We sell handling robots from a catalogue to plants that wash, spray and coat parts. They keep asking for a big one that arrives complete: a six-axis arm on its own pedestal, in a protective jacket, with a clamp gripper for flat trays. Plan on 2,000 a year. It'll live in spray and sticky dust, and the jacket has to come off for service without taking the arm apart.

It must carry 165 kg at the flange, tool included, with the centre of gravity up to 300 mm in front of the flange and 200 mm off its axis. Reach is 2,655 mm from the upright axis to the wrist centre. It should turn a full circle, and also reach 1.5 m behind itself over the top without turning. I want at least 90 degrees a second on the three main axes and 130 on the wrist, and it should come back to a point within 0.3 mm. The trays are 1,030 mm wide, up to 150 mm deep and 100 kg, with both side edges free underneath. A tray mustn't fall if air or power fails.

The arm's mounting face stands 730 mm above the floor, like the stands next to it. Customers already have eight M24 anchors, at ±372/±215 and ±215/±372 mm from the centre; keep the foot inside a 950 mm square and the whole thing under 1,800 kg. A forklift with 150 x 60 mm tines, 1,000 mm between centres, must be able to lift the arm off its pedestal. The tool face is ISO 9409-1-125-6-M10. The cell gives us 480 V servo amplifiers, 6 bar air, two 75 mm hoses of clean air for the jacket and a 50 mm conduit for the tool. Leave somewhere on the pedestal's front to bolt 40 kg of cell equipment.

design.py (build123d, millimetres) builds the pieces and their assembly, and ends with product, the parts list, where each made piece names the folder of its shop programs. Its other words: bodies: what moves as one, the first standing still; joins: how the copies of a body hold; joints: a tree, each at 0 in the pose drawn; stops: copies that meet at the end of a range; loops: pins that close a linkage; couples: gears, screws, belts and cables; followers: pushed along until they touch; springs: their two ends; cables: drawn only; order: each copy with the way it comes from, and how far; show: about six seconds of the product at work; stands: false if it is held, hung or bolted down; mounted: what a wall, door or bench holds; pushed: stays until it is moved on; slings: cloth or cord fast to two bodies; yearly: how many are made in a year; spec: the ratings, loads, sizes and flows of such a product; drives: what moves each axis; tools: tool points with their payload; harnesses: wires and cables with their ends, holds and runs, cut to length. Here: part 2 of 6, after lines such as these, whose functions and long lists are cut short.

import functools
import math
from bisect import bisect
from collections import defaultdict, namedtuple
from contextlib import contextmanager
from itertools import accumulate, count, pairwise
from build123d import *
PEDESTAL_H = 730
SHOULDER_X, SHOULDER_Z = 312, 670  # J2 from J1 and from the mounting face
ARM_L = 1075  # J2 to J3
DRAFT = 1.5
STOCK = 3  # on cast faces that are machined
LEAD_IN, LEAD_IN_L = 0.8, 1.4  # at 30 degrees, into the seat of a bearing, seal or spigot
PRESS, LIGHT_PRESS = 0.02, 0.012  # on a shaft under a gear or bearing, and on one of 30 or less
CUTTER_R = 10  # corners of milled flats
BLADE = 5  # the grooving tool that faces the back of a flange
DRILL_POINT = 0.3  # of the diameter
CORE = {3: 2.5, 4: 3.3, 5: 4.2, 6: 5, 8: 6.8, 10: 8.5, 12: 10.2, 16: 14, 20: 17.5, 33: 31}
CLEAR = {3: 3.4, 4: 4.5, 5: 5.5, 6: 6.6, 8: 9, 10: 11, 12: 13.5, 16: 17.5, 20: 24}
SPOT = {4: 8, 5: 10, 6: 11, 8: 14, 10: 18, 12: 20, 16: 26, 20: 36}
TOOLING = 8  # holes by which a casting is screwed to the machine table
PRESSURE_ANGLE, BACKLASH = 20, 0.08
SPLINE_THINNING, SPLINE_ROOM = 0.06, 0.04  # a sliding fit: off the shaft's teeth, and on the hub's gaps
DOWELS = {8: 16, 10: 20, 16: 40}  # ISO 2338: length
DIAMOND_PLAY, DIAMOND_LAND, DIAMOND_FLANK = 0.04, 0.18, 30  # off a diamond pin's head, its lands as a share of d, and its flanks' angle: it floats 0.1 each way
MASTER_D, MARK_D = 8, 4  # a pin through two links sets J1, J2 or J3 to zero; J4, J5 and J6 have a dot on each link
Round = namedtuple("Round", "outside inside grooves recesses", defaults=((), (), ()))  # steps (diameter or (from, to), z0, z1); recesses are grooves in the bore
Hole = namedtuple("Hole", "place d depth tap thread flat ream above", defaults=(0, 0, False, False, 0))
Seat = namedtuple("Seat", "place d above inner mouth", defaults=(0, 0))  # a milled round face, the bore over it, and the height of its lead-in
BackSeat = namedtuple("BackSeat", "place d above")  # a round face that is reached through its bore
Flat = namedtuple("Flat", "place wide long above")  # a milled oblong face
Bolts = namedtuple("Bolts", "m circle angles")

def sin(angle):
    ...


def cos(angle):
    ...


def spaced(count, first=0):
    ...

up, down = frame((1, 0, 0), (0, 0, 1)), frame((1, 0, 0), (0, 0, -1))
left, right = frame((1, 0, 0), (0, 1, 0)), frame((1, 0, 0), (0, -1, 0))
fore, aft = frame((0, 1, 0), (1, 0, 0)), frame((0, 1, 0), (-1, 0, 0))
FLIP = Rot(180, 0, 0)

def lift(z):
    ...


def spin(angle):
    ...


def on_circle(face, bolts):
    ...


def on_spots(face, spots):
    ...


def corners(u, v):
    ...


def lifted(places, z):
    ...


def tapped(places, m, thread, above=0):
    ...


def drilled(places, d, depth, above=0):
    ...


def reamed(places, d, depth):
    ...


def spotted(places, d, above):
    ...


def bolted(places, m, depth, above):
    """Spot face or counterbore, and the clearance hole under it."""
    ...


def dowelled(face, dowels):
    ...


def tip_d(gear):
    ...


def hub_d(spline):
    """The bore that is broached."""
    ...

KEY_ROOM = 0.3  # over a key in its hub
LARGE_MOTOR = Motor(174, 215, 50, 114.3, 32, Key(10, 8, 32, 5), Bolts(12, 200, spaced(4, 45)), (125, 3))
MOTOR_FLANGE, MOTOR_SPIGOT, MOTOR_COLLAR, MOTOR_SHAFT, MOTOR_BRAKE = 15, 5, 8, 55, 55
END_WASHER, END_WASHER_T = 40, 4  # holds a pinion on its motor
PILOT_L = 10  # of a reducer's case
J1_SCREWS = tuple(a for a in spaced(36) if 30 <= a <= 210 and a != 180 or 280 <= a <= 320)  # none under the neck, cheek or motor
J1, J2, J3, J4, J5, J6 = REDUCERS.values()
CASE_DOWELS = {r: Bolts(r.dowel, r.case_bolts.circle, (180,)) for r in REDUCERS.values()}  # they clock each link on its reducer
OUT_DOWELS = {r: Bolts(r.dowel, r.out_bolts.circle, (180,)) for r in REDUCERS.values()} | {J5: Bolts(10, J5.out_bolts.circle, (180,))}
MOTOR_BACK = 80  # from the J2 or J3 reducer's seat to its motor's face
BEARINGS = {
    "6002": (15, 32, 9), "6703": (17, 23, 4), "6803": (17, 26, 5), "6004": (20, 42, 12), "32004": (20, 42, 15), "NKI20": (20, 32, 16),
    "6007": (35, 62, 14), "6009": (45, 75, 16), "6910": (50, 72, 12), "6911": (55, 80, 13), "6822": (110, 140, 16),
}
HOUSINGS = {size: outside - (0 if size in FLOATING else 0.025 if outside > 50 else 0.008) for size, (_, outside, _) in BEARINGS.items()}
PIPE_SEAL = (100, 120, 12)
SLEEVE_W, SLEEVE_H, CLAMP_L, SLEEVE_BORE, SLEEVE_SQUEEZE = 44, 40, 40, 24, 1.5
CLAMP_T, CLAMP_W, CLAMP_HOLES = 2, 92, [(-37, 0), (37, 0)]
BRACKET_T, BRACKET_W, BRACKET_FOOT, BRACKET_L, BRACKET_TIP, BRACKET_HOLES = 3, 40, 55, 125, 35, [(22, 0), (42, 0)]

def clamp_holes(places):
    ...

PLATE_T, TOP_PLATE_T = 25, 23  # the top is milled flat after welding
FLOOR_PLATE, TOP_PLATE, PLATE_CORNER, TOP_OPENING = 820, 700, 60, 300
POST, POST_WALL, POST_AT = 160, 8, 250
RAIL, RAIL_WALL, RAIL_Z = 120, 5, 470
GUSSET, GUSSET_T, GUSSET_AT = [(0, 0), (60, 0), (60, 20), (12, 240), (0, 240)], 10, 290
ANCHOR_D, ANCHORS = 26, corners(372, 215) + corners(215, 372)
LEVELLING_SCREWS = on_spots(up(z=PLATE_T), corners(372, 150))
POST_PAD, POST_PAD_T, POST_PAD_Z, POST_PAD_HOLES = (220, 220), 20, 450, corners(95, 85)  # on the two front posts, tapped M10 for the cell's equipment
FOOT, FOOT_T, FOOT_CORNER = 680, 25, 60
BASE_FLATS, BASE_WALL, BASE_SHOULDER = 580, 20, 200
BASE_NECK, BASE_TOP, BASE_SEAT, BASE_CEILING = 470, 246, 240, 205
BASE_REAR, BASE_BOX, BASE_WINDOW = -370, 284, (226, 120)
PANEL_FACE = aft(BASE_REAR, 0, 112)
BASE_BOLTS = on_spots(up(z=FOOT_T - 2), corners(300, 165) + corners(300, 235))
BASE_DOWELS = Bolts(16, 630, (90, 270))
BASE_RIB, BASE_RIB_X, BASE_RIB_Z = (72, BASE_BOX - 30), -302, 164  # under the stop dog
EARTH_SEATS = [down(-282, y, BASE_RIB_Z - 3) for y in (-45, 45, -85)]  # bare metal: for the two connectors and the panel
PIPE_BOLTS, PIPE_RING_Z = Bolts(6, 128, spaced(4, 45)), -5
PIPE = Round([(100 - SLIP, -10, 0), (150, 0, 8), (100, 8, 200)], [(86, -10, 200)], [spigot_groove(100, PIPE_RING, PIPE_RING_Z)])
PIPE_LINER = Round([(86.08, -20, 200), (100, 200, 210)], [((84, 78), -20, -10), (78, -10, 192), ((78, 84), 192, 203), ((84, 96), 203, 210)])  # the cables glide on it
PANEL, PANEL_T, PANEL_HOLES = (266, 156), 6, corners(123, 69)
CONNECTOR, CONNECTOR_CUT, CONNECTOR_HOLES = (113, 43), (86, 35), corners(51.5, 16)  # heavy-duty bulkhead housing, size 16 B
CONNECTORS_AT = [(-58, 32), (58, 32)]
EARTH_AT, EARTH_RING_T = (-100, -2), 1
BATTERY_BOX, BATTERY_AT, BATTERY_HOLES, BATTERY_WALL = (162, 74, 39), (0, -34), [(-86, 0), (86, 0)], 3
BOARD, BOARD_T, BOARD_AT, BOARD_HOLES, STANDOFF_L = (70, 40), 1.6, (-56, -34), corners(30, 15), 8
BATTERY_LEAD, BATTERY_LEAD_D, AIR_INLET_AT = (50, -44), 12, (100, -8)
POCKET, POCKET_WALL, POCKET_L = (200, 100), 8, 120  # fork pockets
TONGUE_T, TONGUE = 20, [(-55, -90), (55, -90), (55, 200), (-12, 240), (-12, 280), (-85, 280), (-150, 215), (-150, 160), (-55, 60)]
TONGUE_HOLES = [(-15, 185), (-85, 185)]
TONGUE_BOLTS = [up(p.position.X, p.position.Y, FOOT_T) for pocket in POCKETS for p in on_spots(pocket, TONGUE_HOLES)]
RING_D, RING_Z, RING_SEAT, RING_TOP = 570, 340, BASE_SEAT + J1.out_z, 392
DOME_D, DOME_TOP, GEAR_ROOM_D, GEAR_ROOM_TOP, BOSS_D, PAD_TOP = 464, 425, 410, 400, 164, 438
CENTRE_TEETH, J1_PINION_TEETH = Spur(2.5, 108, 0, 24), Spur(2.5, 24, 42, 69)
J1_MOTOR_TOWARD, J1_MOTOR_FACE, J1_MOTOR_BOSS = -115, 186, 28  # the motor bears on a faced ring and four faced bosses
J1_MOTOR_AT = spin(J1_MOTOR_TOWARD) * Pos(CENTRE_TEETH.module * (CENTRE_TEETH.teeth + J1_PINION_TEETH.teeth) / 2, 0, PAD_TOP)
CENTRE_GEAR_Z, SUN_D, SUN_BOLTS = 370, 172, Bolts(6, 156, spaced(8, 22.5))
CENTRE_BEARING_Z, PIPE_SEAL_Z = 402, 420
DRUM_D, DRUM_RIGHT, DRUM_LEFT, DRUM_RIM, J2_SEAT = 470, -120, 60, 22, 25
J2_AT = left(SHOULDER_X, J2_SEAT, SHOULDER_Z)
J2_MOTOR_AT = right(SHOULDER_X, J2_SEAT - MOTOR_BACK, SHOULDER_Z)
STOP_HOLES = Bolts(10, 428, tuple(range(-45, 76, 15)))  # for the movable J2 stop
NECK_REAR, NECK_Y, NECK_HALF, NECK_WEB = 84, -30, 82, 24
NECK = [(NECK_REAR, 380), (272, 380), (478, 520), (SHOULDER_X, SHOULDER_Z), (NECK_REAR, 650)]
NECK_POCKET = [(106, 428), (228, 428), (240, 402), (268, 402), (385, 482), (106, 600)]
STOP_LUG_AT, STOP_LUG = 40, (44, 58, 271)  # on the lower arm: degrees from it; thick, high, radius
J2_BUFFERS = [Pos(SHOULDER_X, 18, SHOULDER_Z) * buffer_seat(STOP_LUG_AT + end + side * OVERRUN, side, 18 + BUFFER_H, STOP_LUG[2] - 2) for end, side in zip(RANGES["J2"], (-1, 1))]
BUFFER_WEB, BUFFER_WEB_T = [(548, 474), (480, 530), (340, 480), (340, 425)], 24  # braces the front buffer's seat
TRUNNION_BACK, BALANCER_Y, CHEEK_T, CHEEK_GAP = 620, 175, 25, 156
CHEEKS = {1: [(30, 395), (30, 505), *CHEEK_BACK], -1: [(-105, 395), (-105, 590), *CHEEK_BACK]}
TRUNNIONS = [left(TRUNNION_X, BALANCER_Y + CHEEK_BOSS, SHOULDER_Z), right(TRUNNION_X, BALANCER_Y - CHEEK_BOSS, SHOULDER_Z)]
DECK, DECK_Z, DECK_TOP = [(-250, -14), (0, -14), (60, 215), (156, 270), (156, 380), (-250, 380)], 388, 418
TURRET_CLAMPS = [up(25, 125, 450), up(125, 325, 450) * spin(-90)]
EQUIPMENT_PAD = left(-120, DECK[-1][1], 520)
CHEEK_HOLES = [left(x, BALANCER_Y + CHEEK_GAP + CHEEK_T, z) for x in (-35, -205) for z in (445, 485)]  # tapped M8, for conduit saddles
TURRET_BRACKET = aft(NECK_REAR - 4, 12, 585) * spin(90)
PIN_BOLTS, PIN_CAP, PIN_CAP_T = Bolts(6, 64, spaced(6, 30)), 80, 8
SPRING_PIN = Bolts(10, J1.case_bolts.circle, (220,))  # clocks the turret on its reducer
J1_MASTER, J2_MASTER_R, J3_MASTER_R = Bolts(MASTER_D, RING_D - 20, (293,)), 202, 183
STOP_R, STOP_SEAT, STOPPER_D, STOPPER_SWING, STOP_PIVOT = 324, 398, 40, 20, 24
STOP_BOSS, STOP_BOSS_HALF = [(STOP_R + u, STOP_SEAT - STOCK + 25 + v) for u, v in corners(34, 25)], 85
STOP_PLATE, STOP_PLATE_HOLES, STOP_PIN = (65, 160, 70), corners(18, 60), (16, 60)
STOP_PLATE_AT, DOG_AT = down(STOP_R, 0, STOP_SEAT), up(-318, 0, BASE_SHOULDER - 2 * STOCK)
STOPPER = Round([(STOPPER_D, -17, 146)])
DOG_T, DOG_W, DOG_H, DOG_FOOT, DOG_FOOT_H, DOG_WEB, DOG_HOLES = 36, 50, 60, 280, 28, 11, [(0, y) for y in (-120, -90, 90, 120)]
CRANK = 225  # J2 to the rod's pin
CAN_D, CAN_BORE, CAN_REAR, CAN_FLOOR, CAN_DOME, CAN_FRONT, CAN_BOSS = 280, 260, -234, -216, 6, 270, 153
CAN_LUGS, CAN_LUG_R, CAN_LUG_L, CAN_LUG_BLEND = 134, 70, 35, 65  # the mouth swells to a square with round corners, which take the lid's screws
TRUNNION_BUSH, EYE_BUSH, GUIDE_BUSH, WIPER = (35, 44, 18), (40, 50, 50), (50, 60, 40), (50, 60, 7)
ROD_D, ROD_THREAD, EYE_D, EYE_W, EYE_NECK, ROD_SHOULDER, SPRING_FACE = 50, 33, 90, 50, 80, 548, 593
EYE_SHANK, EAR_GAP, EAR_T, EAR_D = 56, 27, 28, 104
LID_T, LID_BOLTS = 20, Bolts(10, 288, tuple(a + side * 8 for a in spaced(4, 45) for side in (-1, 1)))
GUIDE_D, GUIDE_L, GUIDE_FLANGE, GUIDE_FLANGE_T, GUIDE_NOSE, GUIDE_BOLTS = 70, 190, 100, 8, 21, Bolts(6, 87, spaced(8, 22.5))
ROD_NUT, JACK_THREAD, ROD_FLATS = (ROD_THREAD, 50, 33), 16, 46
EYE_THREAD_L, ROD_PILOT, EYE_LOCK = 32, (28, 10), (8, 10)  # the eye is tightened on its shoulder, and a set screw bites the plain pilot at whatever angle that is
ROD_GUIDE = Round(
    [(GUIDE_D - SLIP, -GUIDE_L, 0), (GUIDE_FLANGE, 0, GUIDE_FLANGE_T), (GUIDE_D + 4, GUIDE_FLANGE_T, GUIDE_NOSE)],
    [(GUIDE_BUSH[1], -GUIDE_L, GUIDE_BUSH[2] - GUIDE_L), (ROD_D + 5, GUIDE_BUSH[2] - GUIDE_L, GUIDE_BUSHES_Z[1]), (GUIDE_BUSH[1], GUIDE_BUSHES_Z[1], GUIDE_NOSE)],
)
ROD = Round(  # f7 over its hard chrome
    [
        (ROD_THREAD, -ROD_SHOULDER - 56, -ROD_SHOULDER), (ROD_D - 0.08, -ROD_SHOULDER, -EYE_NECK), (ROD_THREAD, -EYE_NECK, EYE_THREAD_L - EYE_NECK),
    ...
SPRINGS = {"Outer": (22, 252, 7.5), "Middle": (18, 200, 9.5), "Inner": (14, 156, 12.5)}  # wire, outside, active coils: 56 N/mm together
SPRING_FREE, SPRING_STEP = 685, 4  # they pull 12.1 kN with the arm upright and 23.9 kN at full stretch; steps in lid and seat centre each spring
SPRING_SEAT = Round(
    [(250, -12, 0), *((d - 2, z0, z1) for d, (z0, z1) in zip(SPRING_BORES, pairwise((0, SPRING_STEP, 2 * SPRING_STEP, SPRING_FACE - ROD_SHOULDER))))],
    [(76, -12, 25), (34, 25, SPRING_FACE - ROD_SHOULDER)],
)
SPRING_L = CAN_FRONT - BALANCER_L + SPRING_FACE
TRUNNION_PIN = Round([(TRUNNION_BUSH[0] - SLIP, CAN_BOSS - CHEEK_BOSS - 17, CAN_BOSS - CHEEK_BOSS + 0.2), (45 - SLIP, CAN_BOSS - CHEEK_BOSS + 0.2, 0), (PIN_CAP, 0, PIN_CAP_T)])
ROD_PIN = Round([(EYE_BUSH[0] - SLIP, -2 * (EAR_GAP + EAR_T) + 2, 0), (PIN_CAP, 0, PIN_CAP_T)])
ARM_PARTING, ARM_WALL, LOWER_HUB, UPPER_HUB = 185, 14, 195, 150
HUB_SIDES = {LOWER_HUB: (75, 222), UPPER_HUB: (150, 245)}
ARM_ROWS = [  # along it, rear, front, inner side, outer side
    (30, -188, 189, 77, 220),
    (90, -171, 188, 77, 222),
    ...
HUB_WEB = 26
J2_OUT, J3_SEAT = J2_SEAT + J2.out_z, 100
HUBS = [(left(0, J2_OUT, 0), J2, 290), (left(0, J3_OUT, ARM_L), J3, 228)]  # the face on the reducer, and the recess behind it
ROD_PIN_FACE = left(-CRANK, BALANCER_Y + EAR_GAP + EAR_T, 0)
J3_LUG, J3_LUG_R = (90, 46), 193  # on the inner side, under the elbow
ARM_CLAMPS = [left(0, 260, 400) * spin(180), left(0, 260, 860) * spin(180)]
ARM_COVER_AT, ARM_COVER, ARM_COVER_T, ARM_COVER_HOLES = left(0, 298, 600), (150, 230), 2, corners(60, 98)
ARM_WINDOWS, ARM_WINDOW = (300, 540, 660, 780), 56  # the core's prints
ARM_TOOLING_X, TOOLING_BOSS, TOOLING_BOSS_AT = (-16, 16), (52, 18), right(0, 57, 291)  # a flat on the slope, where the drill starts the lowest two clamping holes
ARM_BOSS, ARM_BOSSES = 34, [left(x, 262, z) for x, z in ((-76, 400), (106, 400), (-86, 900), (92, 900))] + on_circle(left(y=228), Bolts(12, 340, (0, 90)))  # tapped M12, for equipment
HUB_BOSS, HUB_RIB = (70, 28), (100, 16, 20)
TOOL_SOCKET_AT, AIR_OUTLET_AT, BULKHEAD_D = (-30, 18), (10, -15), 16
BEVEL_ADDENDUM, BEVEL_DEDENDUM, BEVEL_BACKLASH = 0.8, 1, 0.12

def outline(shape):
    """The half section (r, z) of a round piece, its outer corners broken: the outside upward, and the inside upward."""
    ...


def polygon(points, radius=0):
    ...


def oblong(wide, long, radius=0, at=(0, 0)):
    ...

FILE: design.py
def octagon(flats, corner, radius=0):
    a, b = flats / 2, flats / 2 - corner
    return polygon([(a, b), (b, a), (-b, a), (-a, b), (-a, -b), (-b, -a), (b, -a), (a, -b)], radius)


def disc(d):
    return Face(Wire.make_circle(d / 2))


def revolved(points, place=Pos(), edge=0, mode=Mode.ADD):
    half = polygon(points)
    add(place * Solid.revolve(Plane.XZ * (half.chamfer_2d(edge, edge, half.vertices()) if edge else half), 360, Axis.Z), mode=mode)


def rod(d, z0, z1, place=Pos(), mode=Mode.ADD):
    add(place * lift(z0) * Solid.make_cylinder(d / 2, z1 - z0), mode=mode)


def bore(d, z0, z1, place=Pos()):
    rod(d, z0, z1, place, Mode.SUBTRACT)


def prism(face, z0, z1, place=Pos(), mode=Mode.ADD):
    add(place * lift(z0) * Solid.extrude(face, (0, 0, z1 - z0)), mode=mode)


def drafted(face, high, edge=0):
    """A block that stands on the face, with draft, its top edge rounded."""
    with BuildPart() as block:
        extrude(face, high, taper=DRAFT)
        if edge:
            fillet(block.edges().group_by(Axis.Z)[-1], edge)
    return block.part


def pad(face, high, place, edge=0, mode=Mode.ADD):
    add(place * drafted(face, high, edge), mode=mode)


def pads(face, high, places, edge=0):
    block = drafted(face, high, edge)
    add([place * block for place in places])


def web(points, y, half, radius=6, edge=4):
    """A cast wall through (x, z) points, with draft to both sides of y."""
    pad(polygon(points, radius), half, right(y=y), edge)
    pad(polygon([(x, -z) for x, z in points], radius), half, left(y=y), edge)


def turned(shape):
    outer, inner = outline(shape)
    revolved(outer + inner[::-1])
    for groove in shape.grooves:
        grooved(*groove)
    for recess in shape.recesses:
        bore(*recess)


def grooved(d, z0, z1):
    revolved([(d / 2, z0), (d / 2 + 3, z0), (d / 2 + 3, z1), (d / 2, z1)], mode=Mode.SUBTRACT)


def bore_profile(*steps):
    """(r, z) from the face inward, through (diameter, depth) steps, each with its lead-in."""
    points, depths = [], [0, *(depth for _, depth in steps)]
    for (d, _), (top, floor) in zip(steps, pairwise(depths)):
        points += [(d / 2 + LEAD_IN, -top), (d / 2, -top - LEAD_IN_L), (d / 2, -floor)]
    return points


def stepped_bore(face, *steps):
    revolved([(0, 0), *bore_profile(*steps), (0, -steps[-1][1])], face, mode=Mode.SUBTRACT)


def drill(holes):
    def tool(h):
        r = h.d / 2
        top = [(h.tap / 2, h.above), (h.tap / 2, -h.thread), (r, -h.thread)] if h.tap else [(r, h.above)]
        return h.place * Solid.revolve(Plane.XZ * polygon([(0, h.above), *top, (r, -h.depth), (0, -h.depth - (0 if h.flat else DRILL_POINT * h.d))]), 360, Axis.Z)

    for flat in (True, False):
        if tools := [tool(h) for h in holes if h.flat == flat]:
            add(tools, mode=Mode.SUBTRACT)


def back_face(d, z, place=Pos()):
    revolved([(d / 2, z), (d, z), (d, z + BLADE), (d / 2, z + BLADE)], place, mode=Mode.SUBTRACT)


def mill(cuts):
    face = lambda cut: oblong(cut.wide, cut.long, CUTTER_R) if isinstance(cut, Flat) else disc(cut.d)
    lead = lambda cut: lift(cut.mouth - 2 * LEAD_IN_L) * Solid.make_cone(cut.d / 2 - LEAD_IN, cut.d / 2 + 1.25 * LEAD_IN, 2.25 * LEAD_IN_L)
    add([cut.place * Solid.extrude(face(cut), (0, 0, cut.above)) for cut in cuts], mode=Mode.SUBTRACT)
    if leads := [cut.place * lead(cut) for cut in cuts if isinstance(cut, Seat) and cut.mouth]:
        add(leads, mode=Mode.SUBTRACT)


def plate(face, thick, holes=(), z=0):
    """A flat blank with its cut holes (diameter, spots)."""
    with BuildSketch(Plane.XY.offset(z)) as blank:
        add(face)
        for d, spots in holes:
            with Locations(*spots):
                Circle(d / 2, mode=Mode.SUBTRACT)
    extrude(blank.sketch, thick)


def key_outline(key):
    with BuildSketch() as sketch:
        SlotOverall(key.long, key.wide, rotation=90)
    return sketch.sketch.face()


def key_place(seat):
    return fore(seat.shaft / 2 - seat.key.sunk, 0, seat.z)


def keyseats(seats):
    for seat in seats:
        prism(key_outline(seat.key), 0, seat.key.high, key_place(seat), Mode.SUBTRACT)


def keyway_depth(key, shaft):
    return shaft / 2 - key.sunk + key.high + KEY_ROOM


def keyway(key, shaft, z0, z1):
    deep = keyway_depth(key, shaft)
    prism(oblong(deep, key.wide, at=(deep / 2, 0)), z0, z1, mode=Mode.SUBTRACT)


def half_tooth(module, teeth, r, backlash):
    """Half the angle that an involute tooth takes at radius r, in degrees."""
    pitch = module * teeth / 2
    involute = lambda radius: math.tan(a := math.acos(min(pitch * cos(PRESSURE_ANGLE) / radius, 1))) - a
    return math.degrees((math.pi / 2 - backlash / module) / teeth + involute(pitch) - involute(r))


def spline_outline(spline):
    """The broach's section; a gap of the hub lies on +x."""
    pitch = spline.module * spline.teeth / 2
    flank = [(r, half_tooth(*spline, r, -SPLINE_ROOM)) for r in (hub_d(spline) / 2 - 0.1, pitch, pitch + 1.15 * spline.module)]
    return [(round(r * cos(a + side * half), 3), round(r * sin(a + side * half), 3)) for a in spaced(spline.teeth) for side in (-1, 1) for r, half in flank[::-side]]


def broach(spline, z0, z1):
    prism(polygon(spline_outline(spline)), z0, z1, mode=Mode.SUBTRACT)


def hob(gear):
    """Cuts the gaps of a spur gear or spline; a tooth stands on +x."""
    m, pitch = gear.module, gear.module * gear.teeth / 2
    root, start = pitch - 1.25 * m, max(pitch * cos(PRESSURE_ANGLE), pitch - 0.9 * m)
    gap = lambda r: 180 / gear.teeth - half_tooth(m, gear.teeth, r, gear.backlash)
    flank = [(r * cos(gap(r)), r * sin(gap(r))) for r in (start, pitch, pitch + 1.05 * m)]
    floor = [(root + 0.11 * m, flank[0][1] - 0.11 * m), (root, max(flank[0][1] - 0.42 * m, 0.05 * m))]
    side = [*floor[::-1], *flank]
    gaps = [[Vector(x, way * y, gear.z0).rotate(Axis.Z, a) for way in (-1, 1) for x, y in side[::way]] for a in spaced(gear.teeth, 180 / gear.teeth)]
    edges = []
    for points, (beyond, *_) in pairwise([*gaps, gaps[0]]):
        edges += [Edge.make_three_point_arc(*points[:3]), *(Edge.make_line(*ends) for ends in pairwise(points[2:-2])), Edge.make_three_point_arc(*points[-3:]), Edge.make_line(points[-1], beyond)]
    add(Solid.extrude(Face(lift(gear.z0) * Wire.make_circle(pitch + 2 * m), [Wire(edges)]), (0, 0, gear.z1 - gear.z0)), mode=Mode.SUBTRACT)


def bevel_point(gear, high, scale=1):
    """(r, z) from the apex, of a point that stands so high over the pitch cone at the heel."""
    pitch = gear.module * gear.teeth / 2
    return round(scale * (pitch + high * cos(45)), 2), round(scale * (pitch - high * cos(45)), 2)


def bevel_toe(gear):
    return 1 - gear.face / (gear.module * gear.teeth * cos(45))


def bevel_blank(gear, hub, stem, inside, grooves):
    """A mitre gear before its teeth are cut: hub and stem behind the heel, and the bore's steps (diameter, end) from the toe."""
    high, low, toe = BEVEL_ADDENDUM * gear.module, -BEVEL_DEDENDUM * gear.module, bevel_toe(gear)
    (r0, z0), (r1, z1), (r2, z2), (r3, z3) = bevel_point(gear, high, toe), bevel_point(gear, high), bevel_point(gear, low), bevel_point(gear, low, toe)
    ends = [z3, *(z for _, z in inside)]
    return Round([((2 * r0, 2 * r1), z0, z1), ((2 * r1, 2 * r2), z1, z2), (hub[0], z2, hub[1]), *stem], [((2 * r0 - 1, 2 * r3 - 1), z0, z3), *((d, a, b) for (d, _), (a, b) in zip(inside, pairwise(ends)))], grooves)


def bevel_flank(gear):
    """One side of a tooth gap at the heel, from root to tip: (across, high)."""
    m, teeth = gear.module, gear.teeth / cos(45)
    pitch = m * teeth / 2
    gap = lambda r: 180 / teeth - half_tooth(m, teeth, r, BEVEL_BACKLASH)
    flank = [(r * sin(gap(r)), r * cos(gap(r)) - pitch) for r in (max(pitch * cos(PRESSURE_ANGLE), pitch - 0.7 * m), pitch, pitch + m)]
    return [(flank[0][0], -BEVEL_DEDENDUM * m), *flank]


def bevel_teeth(gear):
    """Cuts the gaps of a mitre gear; a tooth stands on +x."""
    pitch = gear.module * gear.teeth / 2

    def section(scale):
        a, b = ([Vector(pitch + h * cos(45), side * t, pitch - h * cos(45)) * scale for t, h in bevel_flank(gear)] for side in (1, -1))
        return Wire([Edge.make_line(b[0], a[0]), Edge.make_line(a[0], a[1]), Edge.make_three_point_arc(*a[1:]), Edge.make_line(a[3], b[3]), Edge.make_three_point_arc(*b[:0:-1]), Edge.make_line(b[1], b[0])])

    cutter = Solid.make_loft([section(bevel_toe(gear) - 0.06), section(1.06)], ruled=True)
    add([spin(a) * cutter for a in spaced(gear.teeth, 180 / gear.teeth)], mode=Mode.SUBTRACT)


def between(rows, step):
    """Rows of numbers at steps of about this length, on curves through the given rows that never overshoot them."""
    spans = [max(math.dist(a[:2], b[:2]), math.dist(a[2:4], b[2:4])) for a, b in pairwise(rows)]
    rates = [[(v - u) / h for u, v in zip(a, b)] for (a, b), h in zip(pairwise(rows), spans)]
    slopes = [rates[0], *([2 * p * q / (p + q) if p * q > 0 else 0 for p, q in zip(a, b)] for a, b in pairwise(rates)), rates[-1]]
    run, out = [0, *accumulate(spans)], []
    count = round(run[-1] / step)
    for i in range(count):
        k = bisect(run, s := run[-1] * i / count) - 1
        t, h = (s - run[k]) / spans[k], spans[k]
        out.append([(1 + 2 * t) * (1 - t) ** 2 * a + t * (1 - t) ** 2 * h * p + t * t * (3 - 2 * t) * b + t * t * (t - 1) * h * q for a, b, p, q in zip(rows[k], rows[k + 1], slopes[k], slopes[k + 1])])
    return [*out, list(rows[-1])]


# ================================================================ pedestal
FLOOR_PLATE_TAPS = tapped(LEVELLING_SCREWS, 16, PLATE_T + 4)


def make_floor_plate():
    with BuildPart() as floor:
        plate(octagon(FLOOR_PLATE, PLATE_CORNER), PLATE_T, [(ANCHOR_D, ANCHORS)])
        drill(FLOOR_PLATE_TAPS)
    return floor.part


TOP_PLATE_VENTS = drilled(on_spots(up(z=PLATE_T), corners(POST_AT - 30, POST_AT)), TOOLING, PLATE_T + 1)
TOP_PLATE_HOLES = tapped([up(p.position.X, p.position.Y, TOP_PLATE_T) for p in BASE_BOLTS], 20, TOP_PLATE_T + 5) + reamed(on_circle(up(z=TOP_PLATE_T), BASE_DOWELS), BASE_DOWELS.m, TOP_PLATE_T + 1)


def make_top_plate():
    with BuildPart() as top:
        plate(octagon(TOP_PLATE, PLATE_CORNER / 2), TOP_PLATE_T, [(TOP_OPENING, [(0, 0)])])
        drill(TOP_PLATE_VENTS + TOP_PLATE_HOLES)
    return top.part


def box_tube(wide, high, wall, long):
    with BuildPart() as tube:
        with BuildSketch():
            RectangleRounded(wide, high, 2 * wall)
            RectangleRounded(wide - 2 * wall, high - 2 * wall, wall, mode=Mode.SUBTRACT)
        extrude(amount=long / 2, both=True)
    return tube.part


POST_TUBE, RAIL_TUBE, POCKET_TUBE = (POST, POST, POST_WALL, PEDESTAL_H - PLATE_T - TOP_PLATE_T), (RAIL, RAIL, RAIL_WALL, 2 * POST_AT - POST), (*POCKET, POCKET_WALL, POCKET_L)


def make_pedestal_post():
    return box_tube(*POST_TUBE)


def make_pedestal_rail():
    return box_tube(*RAIL_TUBE)


def make_gusset():
    with BuildPart() as gusset:
        plate(polygon(GUSSET), GUSSET_T, z=-GUSSET_T / 2)
    return gusset.part


POST_PAD_TAPS = tapped(on_spots(up(z=POST_PAD_T), POST_PAD_HOLES), 10, POST_PAD_T + 3)


def make_post_pad():
    with BuildPart() as post_pad:
        plate(oblong(*POST_PAD, 6), POST_PAD_T)
        drill(POST_PAD_TAPS)
    return post_pad.part


# ================================================================ base
def base_casting():
    corner = BASE_FLATS * 0.3
    with BuildPart() as base:
        pad(octagon(FOOT, FOOT_CORNER, 20), FOOT_T + STOCK, up(z=-STOCK), 4)
        pad(octagon(BASE_FLATS, corner, 40), BASE_SHOULDER, up(), 14)
        pad(oblong(200, BASE_BOX, 16, (BASE_REAR - 2 * STOCK + 100, 0)), BASE_SHOULDER - 1, up(z=-STOCK), 4)  # behind the connector panel
        pad(disc(BASE_NECK), BASE_TOP + STOCK - BASE_SHOULDER + 10, up(z=BASE_SHOULDER - 10), 3)
        pad(octagon(BASE_FLATS - 2 * BASE_WALL, corner - 12, 30), BASE_SHOULDER - BASE_WALL + STOCK, up(z=-STOCK), 10, Mode.SUBTRACT)
        pad(disc(BASE_NECK - 70), 35, up(z=BASE_CEILING - 35), 8, Mode.SUBTRACT)
        pad(oblong(200, BASE_BOX - 56, 16, (BASE_REAR + 14 + 100, 0)), BASE_SHOULDER - BASE_WALL - 1, up(z=-STOCK), 4, Mode.SUBTRACT)
        pad(oblong(*BASE_RIB, 8), 22, down(BASE_RIB_X, 0, BASE_RIB_Z + 22), 4)
        for seat in EARTH_SEATS:
            pad(disc(SPOT[10]), 7, seat * lift(-5))
        prism(oblong(*BASE_WINDOW, 12), -40, 20, PANEL_FACE, Mode.SUBTRACT)
        pad(disc(PIPE_SEAL[0] - 2 * STOCK), 60, up(z=BASE_CEILING - 5), mode=Mode.SUBTRACT)
    return base.part


BASE_TOOLING = drilled(on_circle(up(z=BASE_SHOULDER), Bolts(TOOLING, 500, spaced(4))) + on_spots(fore(BASE_FLATS / 2, 0, 112), corners(85, 45)), TOOLING, BASE_WALL + 8, 1)
BASE_CUTS = [
    Flat(down(-20), FOOT + 60, FOOT + 20, STOCK + 1),
    Seat(up(z=BASE_TOP), BASE_NECK + 10, STOCK + 4, J1.carrier - 20),
    Seat(up(z=BASE_SEAT), J1.carrier, BASE_TOP - BASE_SEAT + STOCK + 4, 80, BASE_TOP - BASE_SEAT),
    Seat(up(z=BASE_SEAT - 12), PIPE_SEAL[0], 12, 70, 12),
    Flat(DOG_AT, DOG_W + 2, BASE_BOX + 24, 7),
    *(Flat(side(BASE_REAR - 11, 0, z), 22, BASE_BOX + 40, 100) for side, z in ((up, 98), (down, 100))),  # the face for the panel
]
BASE_HOLES = [
    *bolted(BASE_BOLTS, 20, FOOT_T, 4),
    *tapped(on_circle(up(z=BASE_SEAT), J1.out_bolts), 16, 40),
    *tapped(on_circle(up(z=BASE_SEAT), PIPE_BOLTS), 6, 14),
    *tapped(on_spots(PANEL_FACE, PANEL_HOLES), 6, 12),
    *tapped(on_spots(DOG_AT, DOG_HOLES), 16, 35),
    *spotted(EARTH_SEATS, SPOT[12], 3),
    *tapped(EARTH_SEATS, 6, 13),
    *dowelled(up(z=BASE_SEAT), OUT_DOWELS[J1]),
    *reamed(on_circle(down(), BASE_DOWELS), BASE_DOWELS.m, FOOT_T + 1),
    *reamed(on_circle(up(z=BASE_SHOULDER + 1), J1_MASTER), MASTER_D, 13),
    *tapped(TONGUE_BOLTS, 12, FOOT_T + 4, above=1),
]


def make_base():
    with BuildPart() as base:
        add(base_casting())
        mill(BASE_CUTS)
        drill(BASE_HOLES + BASE_TOOLING)
    return base.part


def diamond_name(d, long):
    return f"Diamond pin {d}x{long}"


def diamond_blank(d):
    return Round([(d + PRESS, 0, DOWELS[d] / 2), (d - DIAMOND_PLAY, DOWELS[d] / 2, DOWELS[d])])


def diamond_waist(d):
    return d / 2 * (DIAMOND_LAND + sin(DIAMOND_FLANK) / cos(DIAMOND_FLANK))


def make_diamond_pin(d):
    """Its round half is pressed in; its head bears on two lands, along y."""
    r, land, long = d / 2, DIAMOND_LAND * d / 2, DOWELS[d]
    with BuildPart() as diamond:
        turned(diamond_blank(d))
        for a in spaced(2):  # the cutter's R 0.5 at the root is not drawn
            prism(polygon([(land, r), (diamond_waist(d), 0), (land, -r), (d, -r), (d, r)]), long / 2, long, spin(a), Mode.SUBTRACT)
    return diamond.part


def make_fork_pocket():
    return box_tube(*POCKET_TUBE)


def make_pocket_tongue():
    with BuildPart() as tongue:
        plate(polygon(TONGUE, 8), TONGUE_T, [(CLEAR[12], TONGUE_HOLES)], -TONGUE_T / 2)
    return tongue.part


def round_piece(shape, holes=(), seats=(), teeth=None, socket=None):
    with BuildPart() as piece:
        turned(shape)
        drill(holes)
        keyseats(seats)
        if teeth:
            hob(teeth)
        if socket:
            broach(*socket)
    return piece.part


PIPE_HOLES = drilled(on_circle(up(z=8), PIPE_BOLTS), CLEAR[6], 9)


def make_centre_pipe():
    return round_piece(PIPE, PIPE_HOLES)


def make_pipe_liner():
    return round_piece(PIPE_LINER)


STOPPER_EYE = drilled([fore(STOPPER_D / 2)], STOP_PIN[0] + 0.25, STOPPER_D + 1)
STOP_PLATE_SCREWS, STOP_PIN_AT = on_spots(up(z=STOP_PLATE[2] / 2), STOP_PLATE_HOLES), lift(STOP_PIVOT - STOP_PLATE[2] / 2)
STOP_PLATE_DRILLING = drilled(STOP_PLATE_SCREWS, CLEAR[16], STOP_PLATE[2] + 1) + reamed([STOP_PIN_AT * fore(STOP_PLATE[0] / 2)], STOP_PIN[0], STOP_PLATE[0] + 1)
SLOT_W = STOPPER_D + 0.5
SLOT_CENTRES = (STOPPER_D + 2 * (STOP_PLATE[2] - STOP_PIVOT) * sin(STOPPER_SWING)) / cos(STOPPER_SWING) - SLOT_W
STOP_SLOT = [
    *(Seat(up(0, end * SLOT_CENTRES / 2, -STOP_PLATE[2] / 2 - 0.5), SLOT_W, STOP_PLATE[2] + 1) for end in (1, -1)),
    Flat(up(z=-STOP_PLATE[2] / 2 - 0.5), SLOT_W, SLOT_CENTRES + 2 * CUTTER_R, STOP_PLATE[2] + 1),
]


def make_j1_stopper():
    return round_piece(STOPPER, STOPPER_EYE)


def make_stop_plate():
    with BuildPart() as stop:
        Box(*STOP_PLATE)
        with BuildSketch():
            SlotCenterToCenter(SLOT_CENTRES, SLOT_W, rotation=90)
        extrude(amount=STOP_PLATE[2], both=True, mode=Mode.SUBTRACT)
        drill(STOP_PLATE_DRILLING)
    return stop.part


def dog_outline():
    with BuildSketch() as dog:
        Rectangle(DOG_FOOT, DOG_FOOT_H, align=(Align.CENTER, Align.MIN))
        Rectangle(DOG_T, DOG_H, align=(Align.CENTER, Align.MIN))
        roots = dog.vertices().filter_by(lambda v: abs(v.X) < DOG_T and v.Y < DOG_H / 2)
        fillet([v for v in dog.vertices() if v not in roots], 2)
        fillet(dog.vertices().filter_by(lambda v: abs(v.X) < DOG_T and v.Y < DOG_H / 2), CUTTER_R)
    return dog.sketch.face()


def make_stop_dog():
    return profiled(*PROFILES["stop_dog"]())


def shifted(spots, by):
    return [(u + by[0], v + by[1]) for u, v in spots]


BASE_BRACKET_SPOTS = [(0, 8 - u) for u, _ in BRACKET_HOLES]
PANEL_TAPS = [
    *tapped(on_spots(up(z=PANEL_T), [s for at in CONNECTORS_AT for s in shifted(CONNECTOR_HOLES, at)] + shifted(BATTERY_HOLES, BATTERY_AT)), 4, PANEL_T + 2),
    *tapped(on_spots(up(z=PANEL_T), shifted(BOARD_HOLES, BOARD_AT)), 3, PANEL_T + 2),
    *tapped(on_spots(up(z=PANEL_T), BASE_BRACKET_SPOTS), 6, PANEL_T + 2),
    *tapped([up(*EARTH_AT, PANEL_T)], 5, PANEL_T + 2),
]


def make_connector_panel():
    with BuildPart() as panel:
        plate(oblong(*PANEL, 6), PANEL_T, [(CLEAR[6], PANEL_HOLES), (BATTERY_LEAD_D, [BATTERY_LEAD]), (BULKHEAD_D + 0.3, [AIR_INLET_AT])])
        for at in CONNECTORS_AT:
            prism(oblong(*CONNECTOR_CUT, 2, at), 0, PANEL_T, mode=Mode.SUBTRACT)
        drill(PANEL_TAPS)
    return panel.part


def make_battery_board():
    with BuildPart() as board:
        plate(oblong(*BOARD), BOARD_T, [(3.2, BOARD_HOLES)])
    return board.part


def bent_strip(line, thick, wide):
    """Sheet bent along a line (x, z) of its middle, at an inner radius of one thickness."""
    with BuildSketch(Plane.XZ) as section:
        with BuildLine():
            FilletPolyline(*line, radius=1.5 * thick)
        trace(line_width=thick)
    extrude(section.sketch, wide / 2, dir=(0, 1, 0), both=True)


BRACKET_LINE = [(BRACKET_FOOT, BRACKET_T / 2), (0, BRACKET_T / 2), (0, BRACKET_L), (-BRACKET_TIP, BRACKET_L)]
CLAMP_LINE = [(side * x, z + CLAMP_T / 2) for side in (-1, 1) for x, z in [((SLEEVE_W + CLAMP_T) / 2, SLEEVE_H), ((SLEEVE_W + CLAMP_T) / 2, 0), (CLAMP_W / 2, 0)][::side]]


def make_tie_bracket():
    with BuildPart() as bracket:
        bent_strip(BRACKET_LINE, BRACKET_T, BRACKET_W)
        drill(drilled(on_spots(up(z=BRACKET_T), BRACKET_HOLES), CLEAR[6], BRACKET_T))
    return bracket.part


def make_cable_clamp():
    with BuildPart() as clamp:
        bent_strip(CLAMP_LINE, CLAMP_T, CLAMP_L)
        drill(drilled(on_spots(up(z=CLAMP_T), CLAMP_HOLES), CLEAR[6], CLAMP_T))
    return clamp.part


# ================================================================ turret
def turret_casting():
    r, cup, back = DRUM_D / 2, J2.pilot / 2 - STOCK, DRUM_RIGHT - J2_SEAT
    mouth, floor = J2.flange / 2 + 3, -MOTOR_BACK - STOCK
    drum = [(r - 2, DRUM_LEFT - J2_SEAT), (r + 1, -50), (r - 2, back), (r - DRUM_RIM, back), (r - DRUM_RIM - 3, -28), (cup + 22, -28), (cup + 20, floor), (52, floor), (51, -J2.back - 3), (cup - 0.5, -J2.back - 3), (cup, STOCK), (mouth, STOCK), (mouth + 1, DRUM_LEFT - J2_SEAT)]
    ring = [(RING_D / 2 - 1.9, RING_Z), (RING_D / 2, RING_TOP), (DOME_D / 2, RING_TOP), (DOME_D / 2 - 10, DOME_TOP), (BOSS_D / 2 + 2, DOME_TOP), (BOSS_D / 2, PAD_TOP), (40, PAD_TOP), (40, RING_Z)]
    with BuildPart() as turret:
        web(NECK, NECK_Y, NECK_HALF, 10, 5)
        pad(oblong(70, 50, 8, (28, 0)), 12, TURRET_BRACKET * lift(-12), 2)
        for way in (1, -1):
            prism(polygon(NECK_POCKET, 6), *sorted((way * NECK_WEB / 2, way * 2 * NECK_HALF)), right(y=NECK_Y), Mode.SUBTRACT)
        web(STOP_BOSS, 0, STOP_BOSS_HALF, 4, 3)
        for seat in J2_BUFFERS:
            pad(oblong(90, 72, 12, (-12, 0)), 34, seat * FLIP, 6)
        web(BUFFER_WEB, J2_BUFFERS[1].position.Y, BUFFER_WEB_T / 2)
        bore(DRUM_D - 2 * DRUM_RIM + 16, -200, 100, J2_AT)
        revolved(drum, J2_AT * spin(90), 2)
        revolved(ring, spin(45), 2)
        pad(oblong(LARGE_MOTOR.square + 4, LARGE_MOTOR.square + 4, 18), PAD_TOP - DECK_Z - STOCK, J1_MOTOR_AT * lift(DECK_Z - PAD_TOP))
        pad(disc(J1_MOTOR_FACE - 4), 2 * STOCK, J1_MOTOR_AT * lift(-STOCK))
        pads(disc(J1_MOTOR_BOSS), 2 * STOCK, on_circle(J1_MOTOR_AT * lift(-STOCK), LARGE_MOTOR.bolts))
        pad(polygon(DECK, 16), DECK_TOP - DECK_Z, up(z=DECK_Z), 4)
        for side, cheek in CHEEKS.items():
            web(cheek, BALANCER_Y + side * (CHEEK_GAP + CHEEK_T / 2), CHEEK_T / 2, 45)
        for face in TRUNNIONS:
            pad(disc(PIN_CAP + 12), 12, face * lift(STOCK - 12))
            bore(45 - 2 * STOCK, -CHEEK_T - 10, 10, face)
        pad(oblong(100, 60, 10), 30, EQUIPMENT_PAD * lift(-30), 3)
        pads(oblong(CLAMP_W + 8, CLAMP_L + 6, 8), 36, lifted(TURRET_CLAMPS, -36), 2)
        room, skirt = GEAR_ROOM_D / 2, J1.flange / 2 - STOCK
        hollow = [(0, 300), (skirt + 1.5, 300), (skirt, RING_SEAT - STOCK), (room + 2, RING_SEAT - STOCK), (room, GEAR_ROOM_TOP - 3), (room - 3, GEAR_ROOM_TOP), (56, GEAR_ROOM_TOP), (54, 445), (0, 445)]
        revolved(hollow, spin(45), mode=Mode.SUBTRACT)
        bore(LARGE_MOTOR.spigot - 2 * STOCK, RING_Z - PAD_TOP, STOCK, J1_MOTOR_AT)
    return turret.part


TURRET_GREASE = [(up(85, 147, DOME_TOP), up(-130, 110, DOME_TOP)), (J2_MOTOR_AT * Pos(0, -120, STOCK), J2_MOTOR_AT * Pos(0, 120, STOCK))]  # inlet, outlet


def grease_holes(ports, deep):
    return [h for inlet, outlet in ports for h in tapped([inlet], 6, deep, 1) + tapped([outlet], 12, deep, 1)]


def motor_seat(face, motor):
    return [Flat(face, motor.square + 6, motor.square + 6, STOCK + 1), Seat(face * lift(-MOTOR_SPIGOT - 2), motor.spigot, MOTOR_SPIGOT + 2, motor.spigot - 40, MOTOR_SPIGOT + 2)]

TURRET_CUTS = [
    Seat(down(z=RING_SEAT), J1.flange, RING_SEAT - RING_Z + 1, GEAR_ROOM_D, RING_SEAT - RING_Z),
    Seat(down(z=CENTRE_BEARING_Z + BEARINGS["6822"][2]), HOUSINGS["6822"], 19, 96, 18),
    Seat(down(z=PIPE_SEAL_Z + PIPE_SEAL[2]), PIPE_SEAL[1], 14, 80, 14),
    Seat(J1_MOTOR_AT * down(z=STOCK + 1), LARGE_MOTOR.spigot, PAD_TOP - RING_SEAT + STOCK + 1, LARGE_MOTOR.spigot - 20),
    Flat(STOP_PLATE_AT, STOP_PLATE[0] + 4, 2 * STOP_BOSS_HALF + 20, 10),
    BackSeat(J1_MOTOR_AT, J1_MOTOR_FACE, STOCK + 1),
    Seat(J2_AT, J2.flange + 3, STOCK + 4, J2.pilot - 20),
    Seat(J2_AT * lift(-PILOT_L - 2), J2.pilot, PILOT_L + 2, J2.pilot - 40, PILOT_L + 2),
    *motor_seat(J2_MOTOR_AT, LARGE_MOTOR),
    *(cut for face in TRUNNIONS for cut in (Seat(face, PIN_CAP + 20, STOCK + 1), Seat(face * lift(-CHEEK_T - 5), 45, CHEEK_T + 5, 0, CHEEK_T + 5))),
]
TURRET_BOLTS = on_circle(up(z=RING_TOP - 2), J1.case_bolts._replace(angles=J1_SCREWS))
TURRET_HOLES = [
    *spotted(TURRET_BOLTS, 30, 32),
    *spotted(on_circle(J1_MOTOR_AT, LARGE_MOTOR.bolts), J1_MOTOR_BOSS + 2, STOCK + 1),
    *drilled(TURRET_BOLTS, CLEAR[12], RING_TOP - RING_SEAT),
    *tapped(on_circle(J1_MOTOR_AT, LARGE_MOTOR.bolts) + on_circle(J2_MOTOR_AT, LARGE_MOTOR.bolts), 12, 18),
    *tapped(on_circle(J2_AT, J2.case_bolts), 12, 23),
    *tapped(on_circle(left(SHOULDER_X, DRUM_LEFT, SHOULDER_Z), STOP_HOLES), 10, 18, 1),
    *tapped([p for face in TRUNNIONS for p in on_circle(face, PIN_BOLTS)], 6, 14),
    *tapped(on_spots(EQUIPMENT_PAD, [(-25, 0), (25, 0)]), 12, 18, 1),
    *tapped(CHEEK_HOLES, 8, 14, 1),
    *drilled(on_circle(up(z=RING_TOP), SPRING_PIN), SPRING_PIN.m, RING_TOP - RING_SEAT + 1, 1),
    *tapped(on_spots(STOP_PLATE_AT, STOP_PLATE_HOLES), 16, 34),
    *tapped(J2_BUFFERS, 10, 18, 1),
    *dowelled(J2_AT, CASE_DOWELS[J2]),
    *reamed(on_circle(up(z=RING_TOP + 1), J1_MASTER), MASTER_D, RING_TOP - RING_Z + 2),
    *reamed([left(SHOULDER_X, DRUM_LEFT + 1, SHOULDER_Z + J2_MASTER_R)], MASTER_D, 66),
    *tapped(on_spots(TURRET_BRACKET, BRACKET_HOLES), 6, 12, 1),
    *clamp_holes(TURRET_CLAMPS),
    *grease_holes(TURRET_GREASE, 35),
]
TURRET_TOOLING = [
    *drilled(on_spots(up(z=DECK_TOP), [(-215, 290), (70, 300)]), TOOLING, 35, 1),
    *drilled(on_spots(right(y=NECK_Y - NECK_WEB / 2), [(120, 465), (118, 510), (165, 462)]), TOOLING, NECK_WEB + 2, 1),
    *drilled(on_circle(up(z=RING_TOP), Bolts(TOOLING, RING_D - 20, (185, 235, 265, 305))), TOOLING, RING_TOP - RING_Z + 1, 1),
    *drilled(on_circle(left(SHOULDER_X, DRUM_LEFT, SHOULDER_Z), Bolts(TOOLING, 404, (-60, -100, -140))), TOOLING, 66, 1),
]


def make_turret():
    with BuildPart() as turret:
        add(turret_casting())
        mill(TURRET_CUTS)
        drill(TURRET_HOLES + TURRET_TOOLING)
    return turret.part


def spur_gear(shape, teeth, key=None, holes=()):
    with BuildPart() as gear:
        turned(shape)
        drill(holes)
        if key:
            keyway(key, min(d for d, *_ in shape.inside), shape.outside[0][1], shape.outside[-1][2])
        hob(teeth)
    return gear.part


CENTRE_GEAR = Round([(tip_d(CENTRE_TEETH), 0, 24), (117, 24, 32), (110 + PRESS, 32, 48)], [(SUN_D, 0, 3), (103, 3, 48)])
CENTRE_GEAR_BOLTS = on_circle(up(z=15), SUN_BOLTS)
CENTRE_GEAR_HOLES = bolted(CENTRE_GEAR_BOLTS, 6, 13, 10)
J1_PINION = Round([(50, MOTOR_COLLAR, J1_PINION_TEETH.z0), (tip_d(J1_PINION_TEETH), J1_PINION_TEETH.z0, J1_PINION_TEETH.z1)], [(LARGE_MOTOR.shaft, MOTOR_COLLAR, MOTOR_SHAFT + 1), (42, MOTOR_SHAFT + 1, J1_PINION_TEETH.z1)])


def make_j1_centre_gear():
    return spur_gear(CENTRE_GEAR, CENTRE_TEETH, holes=CENTRE_GEAR_HOLES)


def make_j1_pinion():
    return spur_gear(J1_PINION, J1_PINION_TEETH, LARGE_MOTOR.key)


def make_end_washer():
    with BuildPart() as washer:
        plate(disc(END_WASHER), END_WASHER_T, [(CLEAR[8], [(0, 0)])])
    return washer.part


def pin_holes():
    return drilled(on_circle(up(z=PIN_CAP_T), PIN_BOLTS), CLEAR[6], PIN_CAP_T + 1)


GREASE_WAY = Hole(up(z=PIN_CAP_T), CORE[6], PIN_CAP_T - TRUNNION_PIN.outside[0][1] + 1, 6, 8)  # to the floor of the bush's seat


def make_trunnion_pin():
    return round_piece(TRUNNION_PIN, [*pin_holes(), GREASE_WAY])


def make_rod_pin():
    return round_piece(ROD_PIN, pin_holes())


# ================================================================ balancer
CAN_BOSSES = [left(y=CAN_BOSS), right(y=-CAN_BOSS)]
CAN_MOUTH = CAN_FRONT + 2 * STOCK  # as cast
CAN_CORE = [(0, CAN_FLOOR - CAN_DOME), (CAN_BORE / 2, CAN_FLOOR), (CAN_BORE / 2, CAN_FRONT + 260), (0, CAN_FRONT + 290)]


def lug_outline():
    """A square with round corners, whose sides have draft."""
    reach = CAN_LUGS * (1 + math.tan(math.radians(DRAFT)))
    return polygon([spot for a, corner in zip(spaced(4), corners(CAN_LUGS, CAN_LUGS)) for spot in ((reach * cos(a), reach * sin(a)), corner)], CAN_LUG_R)


def can_pattern():
    root, r = CAN_FRONT - CAN_LUG_L - CAN_LUG_BLEND, CAN_D / 2
    with BuildPart() as can:
        prism(lug_outline(), root, CAN_MOUTH)
        revolved([(r - 1, root), (r + 25, root), (r + 25, root + CAN_LUG_BLEND)], mode=Mode.SUBTRACT)
        with BuildSketch(Plane.XZ) as half:
            boss = [(0, CAN_REAR - STOCK - 0.5), (18, CAN_REAR - STOCK), (22, CAN_REAR + 2)]
            add(polygon([*boss, (r, boss[-1][1] + CAN_DOME), (r, CAN_MOUTH), (0, CAN_MOUTH)]))
            fillet(half.vertices().group_by(Axis.X)[-1].sort_by(Axis.Y)[0], 18)
        revolve(axis=Axis.Z)
        for face in CAN_BOSSES:
            pad(disc(84), 30, face * lift(STOCK - 30), 2)
    return can.part


def can_core():
    return flowing(CAN_CORE, 4)


CAN_CUTS = [cut for face in CAN_BOSSES for cut in (Seat(face, 96, 2 * STOCK + 1), Seat(face * lift(-TRUNNION_BUSH[2]), TRUNNION_BUSH[1], TRUNNION_BUSH[2], 0, TRUNNION_BUSH[2]))]
JACK_AT = down(z=CAN_REAR)  # a screw here pushes the rod out, to pin it on or off
CAN_HOLES = tapped(on_circle(up(z=CAN_FRONT), LID_BOLTS), LID_BOLTS.m, 24) + tapped([JACK_AT], JACK_THREAD, 17)


def make_balancer_can():
    with BuildPart() as can:
        add(can_pattern())
        add(can_core(), mode=Mode.SUBTRACT)
        bore(CAN_D, CAN_REAR - 10, CAN_REAR)
        bore(2 * CAN_D, CAN_FRONT, CAN_FRONT + 10)
        mill(CAN_CUTS)
        drill(CAN_HOLES)
    return can.part


LID_SCREWS, GUIDE_SCREWS = on_circle(up(z=LID_T), LID_BOLTS), on_circle(up(z=GUIDE_FLANGE_T), GUIDE_BOLTS)
LID_CUTS = [
    *(Seat(down(z=k * SPRING_STEP), outside + 2, SPRING_STEP, GUIDE_D - 20) for k, (_, outside, _) in enumerate(SPRINGS.values()) if k),
    Seat(down(z=LID_T + 1), GUIDE_D, LID_T + 1 - 2 * SPRING_STEP, GUIDE_D - 40),
]
LID_HOLES, LID_TAPS = drilled(LID_SCREWS, CLEAR[LID_BOLTS.m], LID_T + 1), tapped(on_circle(up(z=LID_T), GUIDE_BOLTS), GUIDE_BOLTS.m, 14)
GUIDE_HOLES = drilled(GUIDE_SCREWS, CLEAR[GUIDE_BOLTS.m], GUIDE_FLANGE_T + 1)


def lid_outline():
    with BuildSketch() as lid:
        add(lug_outline())
        Circle(CAN_D / 2)
    return lid.sketch.face()


def make_balancer_lid():
    with BuildPart() as lid:
        plate(lid_outline(), LID_T)
        mill(LID_CUTS)
        drill(LID_HOLES + LID_TAPS)
    return lid.part


def make_rod_guide():
    return round_piece(ROD_GUIDE, GUIDE_HOLES)


ROD_CUTS = [Flat(side(0, way * ROD_FLATS / 2, 20 - ROD_SHOULDER), 2 * ROD_FLATS, 22, 3) for side, way in ((left, 1), (right, -1))]  # for a spanner, where they never reach the bushes


def make_balancer_rod():
    with BuildPart() as bar:
        add(round_piece(ROD))
        mill(ROD_CUTS)
    return bar.part


def make_spring_seat():
    return round_piece(SPRING_SEAT)


def eye_outline(radius, wide, long):
    """A round head about the origin, on a neck that runs down -y."""
    with BuildSketch() as eye:
        Circle(radius)
        Rectangle(wide, long, align=(Align.CENTER, Align.MAX))
        if wide < 2 * radius:
            fillet(eye.vertices().filter_by(lambda v: abs(abs(v.X) - wide / 2) < 0.01 and v.Y > 0.01 - long), 8)
    return eye.sketch.face()


EYE_LOCK_AT = up(0, EYE_THREAD_L + ROD_PILOT[1] / 2 - EYE_NECK)
ROD_EYE_HOLES = tapped([right(y=-EYE_NECK)], ROD_THREAD, 39) + tapped([EYE_LOCK_AT * lift(EYE_W / 2)], EYE_LOCK[0], 13)


def make_rod_eye():
    with BuildPart() as eye:
        plate(eye_outline(EYE_D / 2, EYE_SHANK, EYE_NECK), EYE_W, [(EYE_BUSH[1], [(0, 0)])], -EYE_W / 2)
        drill(ROD_EYE_HOLES)
    return eye.part


def coil_spring(name):
    wire, outside, _ = SPRINGS[name]
    with BuildPart() as spring:
        rod(outside, 0, SPRING_L)
        bore(outside - 2 * wire, 0, SPRING_L)
    return spring.part


def make_outer_spring():
    return coil_spring("Outer")


def make_middle_spring():
    return coil_spring("Middle")


def make_inner_spring():
    return coil_spring("Inner")


# ================================================================ lower arm
def arm_section(z, rear, front, inner, outer, wall=0):
    """A box section with round corners and with draft to both sides of the parting."""
    rear, front, inner, outer = rear + wall, front - wall, inner + wall, outer - wall
    lean = lambda y: abs(y - ARM_PARTING) * math.tan(math.radians(3 * DRAFT))
    with BuildSketch(Plane.XY.offset(z)) as section:
        Polygon(*[(front - lean(y), y) for y in (inner, ARM_PARTING, outer)], *[(rear + lean(y), y) for y in (outer, ARM_PARTING, inner)], align=None)
        fillet(section.vertices().filter_by(lambda v: abs(v.Y - ARM_PARTING) > 1), 20 - wall)
    return section.sketch.face()


@functools.cache
def arm_rows():
    """The shank, from well inside one hub to inside the other."""
    return between(ARM_ROWS, 45)


def arm_shank(wall=0):
    rows = arm_rows()[1:-1] if wall else arm_rows()
    return Solid.make_loft([arm_section(*row, wall).outer_wire() for row in rows])


def hub_recesses():
    with BuildPart() as recesses:
        for face, reducer, recess in HUBS:
            revolved([(0, HUB_WEB + 2), (recess / 2 - 8, HUB_WEB + 2), (recess / 2 - 2, HUB_WEB + 8), (recess / 2 + 4, 160), (0, 160)], face)
            revolved([(0, -STOCK), (reducer.carrier / 2 - STOCK - 1, -STOCK), (reducer.carrier / 2 - STOCK, -30), (0, -30)], face)
    return recesses.part


def arm_pattern():
    """The outside of the casting."""
    with BuildPart() as arm:
        for (face, *_), (r, (inner, outer)) in zip(HUBS, HUB_SIDES.items()):
            pad(disc(2 * r), outer - ARM_PARTING, left(0, ARM_PARTING, face.position.Z) * spin(90 if r == LOWER_HUB else -90), 12)
            pad(disc(2 * r), ARM_PARTING - inner, right(0, ARM_PARTING, face.position.Z) * spin(-90 if r == LOWER_HUB else 90), 12)
        ear = Pos(-CRANK, 0) * spin(90) * eye_outline(EAR_D / 2, EAR_D, 68)
        pad(ear, BALANCER_Y + EAR_GAP + EAR_T + STOCK - ARM_PARTING, left(y=ARM_PARTING), 2)
        pad(ear, ARM_PARTING - BALANCER_Y + EAR_GAP + EAR_T, right(y=ARM_PARTING), 5)
        thick, high, radius = STOP_LUG
        for side, long in ((right, ARM_PARTING), (left, 6)):
            pad(oblong(thick, high, 10), long, Rot(0, STOP_LUG_AT, 0) * side(0, ARM_PARTING, radius), 4)
        pad(oblong(*J3_LUG, 8), ARM_PARTING - J3_SEAT - STOCK, right(0, ARM_PARTING, ARM_L - J3_LUG_R), 4)
        pads(oblong(CLAMP_W + 12, CLAMP_L + 10, 8), 16, lifted(ARM_CLAMPS, -16), 2)
        pads(oblong(30, ARM_COVER[1], 10), 52, [ARM_COVER_AT * Pos(x, 0, STOCK - 52) for x in (-60, 60)])  # rails under the cable cover
        add(hub_recesses(), mode=Mode.SUBTRACT)
        pads(disc(HUB_BOSS[0]), HUB_BOSS[1], [face * lift(HUB_WEB) for face, *_ in HUBS], 4)
        pads(oblong(*HUB_RIB[:2], 6, (HUB_RIB[0] / 2 + 6, 0)), HUB_RIB[2], [HUBS[0][0] * lift(HUB_WEB) * spin(a) for a in spaced(3, 30)], 4)
        pads(disc(ARM_BOSS), 20, lifted(ARM_BOSSES, -20), 2)
        pad(oblong(*TOOLING_BOSS, 6), 12, TOOLING_BOSS_AT * lift(-12))
        add(arm_shank() - hub_recesses())
    return arm.part


def arm_core():
    """The hollow of the shank, with its prints through the outer wall."""
    with BuildPart() as core:
        add(arm_shank(ARM_WALL))
        for face, _, recess in HUBS:
            bore(recess + 2 * ARM_WALL + 20, -150, 200, face)
        pads(disc(ARM_WINDOW), 110, [left(0, ARM_PARTING, z) for z in ARM_WINDOWS])
    return core.part


def clevis_core():
    with BuildPart() as core:
        prism(oblong(130, 190, 50, (-CRANK - 13, 0)), -EAR_GAP, EAR_GAP, left(y=BALANCER_Y))
    return core.part


ARM_CUTS = [
    *(Seat(face * FLIP, reducer.carrier, 26, 0, face.position.Y - inner) for (face, reducer, _), (inner, _) in zip(HUBS, HUB_SIDES.values())),
    Seat(ROD_PIN_FACE, PIN_CAP + 6, STOCK + 1),
    Seat(ROD_PIN_FACE * lift(-2 * (EAR_GAP + EAR_T) - 1), EYE_BUSH[0], 2 * (EAR_GAP + EAR_T) + 1, 0, 2 * (EAR_GAP + EAR_T) + 1),
    Flat(ARM_COVER_AT, ARM_COVER[0] + 20, ARM_COVER[1] + 20, STOCK + 4),
]
HUB_BOLTS = [on_circle(face * lift(HUB_WEB), reducer.out_bolts) for face, reducer, _ in HUBS]
ARM_HOLES = [
    *bolted(HUB_BOLTS[0] + HUB_BOLTS[1], 12, HUB_WEB + 1, 4),
    *tapped(on_circle(ROD_PIN_FACE, PIN_BOLTS), 6, 14),
    *tapped(on_spots(ARM_COVER_AT, ARM_COVER_HOLES), 6, 12),
    *clamp_holes(ARM_CLAMPS),
    *tapped(ARM_BOSSES, 12, 15, 1),
    *(hole for face, reducer, _ in HUBS for hole in dowelled(face * FLIP, OUT_DOWELS[reducer])),
    *reamed([right(0, DRUM_LEFT + 10, J2_MASTER_R), right(0, J3_SEAT, ARM_L - J3_MASTER_R)], MASTER_D, 14),
]
ARM_TOOLING_PAIRS = [TOOLING_BOSS_AT * lift(1), *(right(0, y, z) for z, y in zip(ARM_WINDOWS[1:], (80, 120, 130)))]
ARM_TOOLING = drilled([pair * Pos(x, 0) for pair in ARM_TOOLING_PAIRS for x in ARM_TOOLING_X], TOOLING, 50)


def make_lower_arm():
    with BuildPart() as arm:
        add(arm_pattern())
        add(clevis_core(), mode=Mode.SUBTRACT)
        mill(ARM_CUTS)
        drill(ARM_HOLES + ARM_TOOLING)
        add(arm_core(), mode=Mode.SUBTRACT)
    return arm.part


def make_cable_cover():
    with BuildPart() as cover:
        plate(oblong(*ARM_COVER, 10), ARM_COVER_T, [(CLEAR[6], ARM_COVER_HOLES)])
    return cover.part
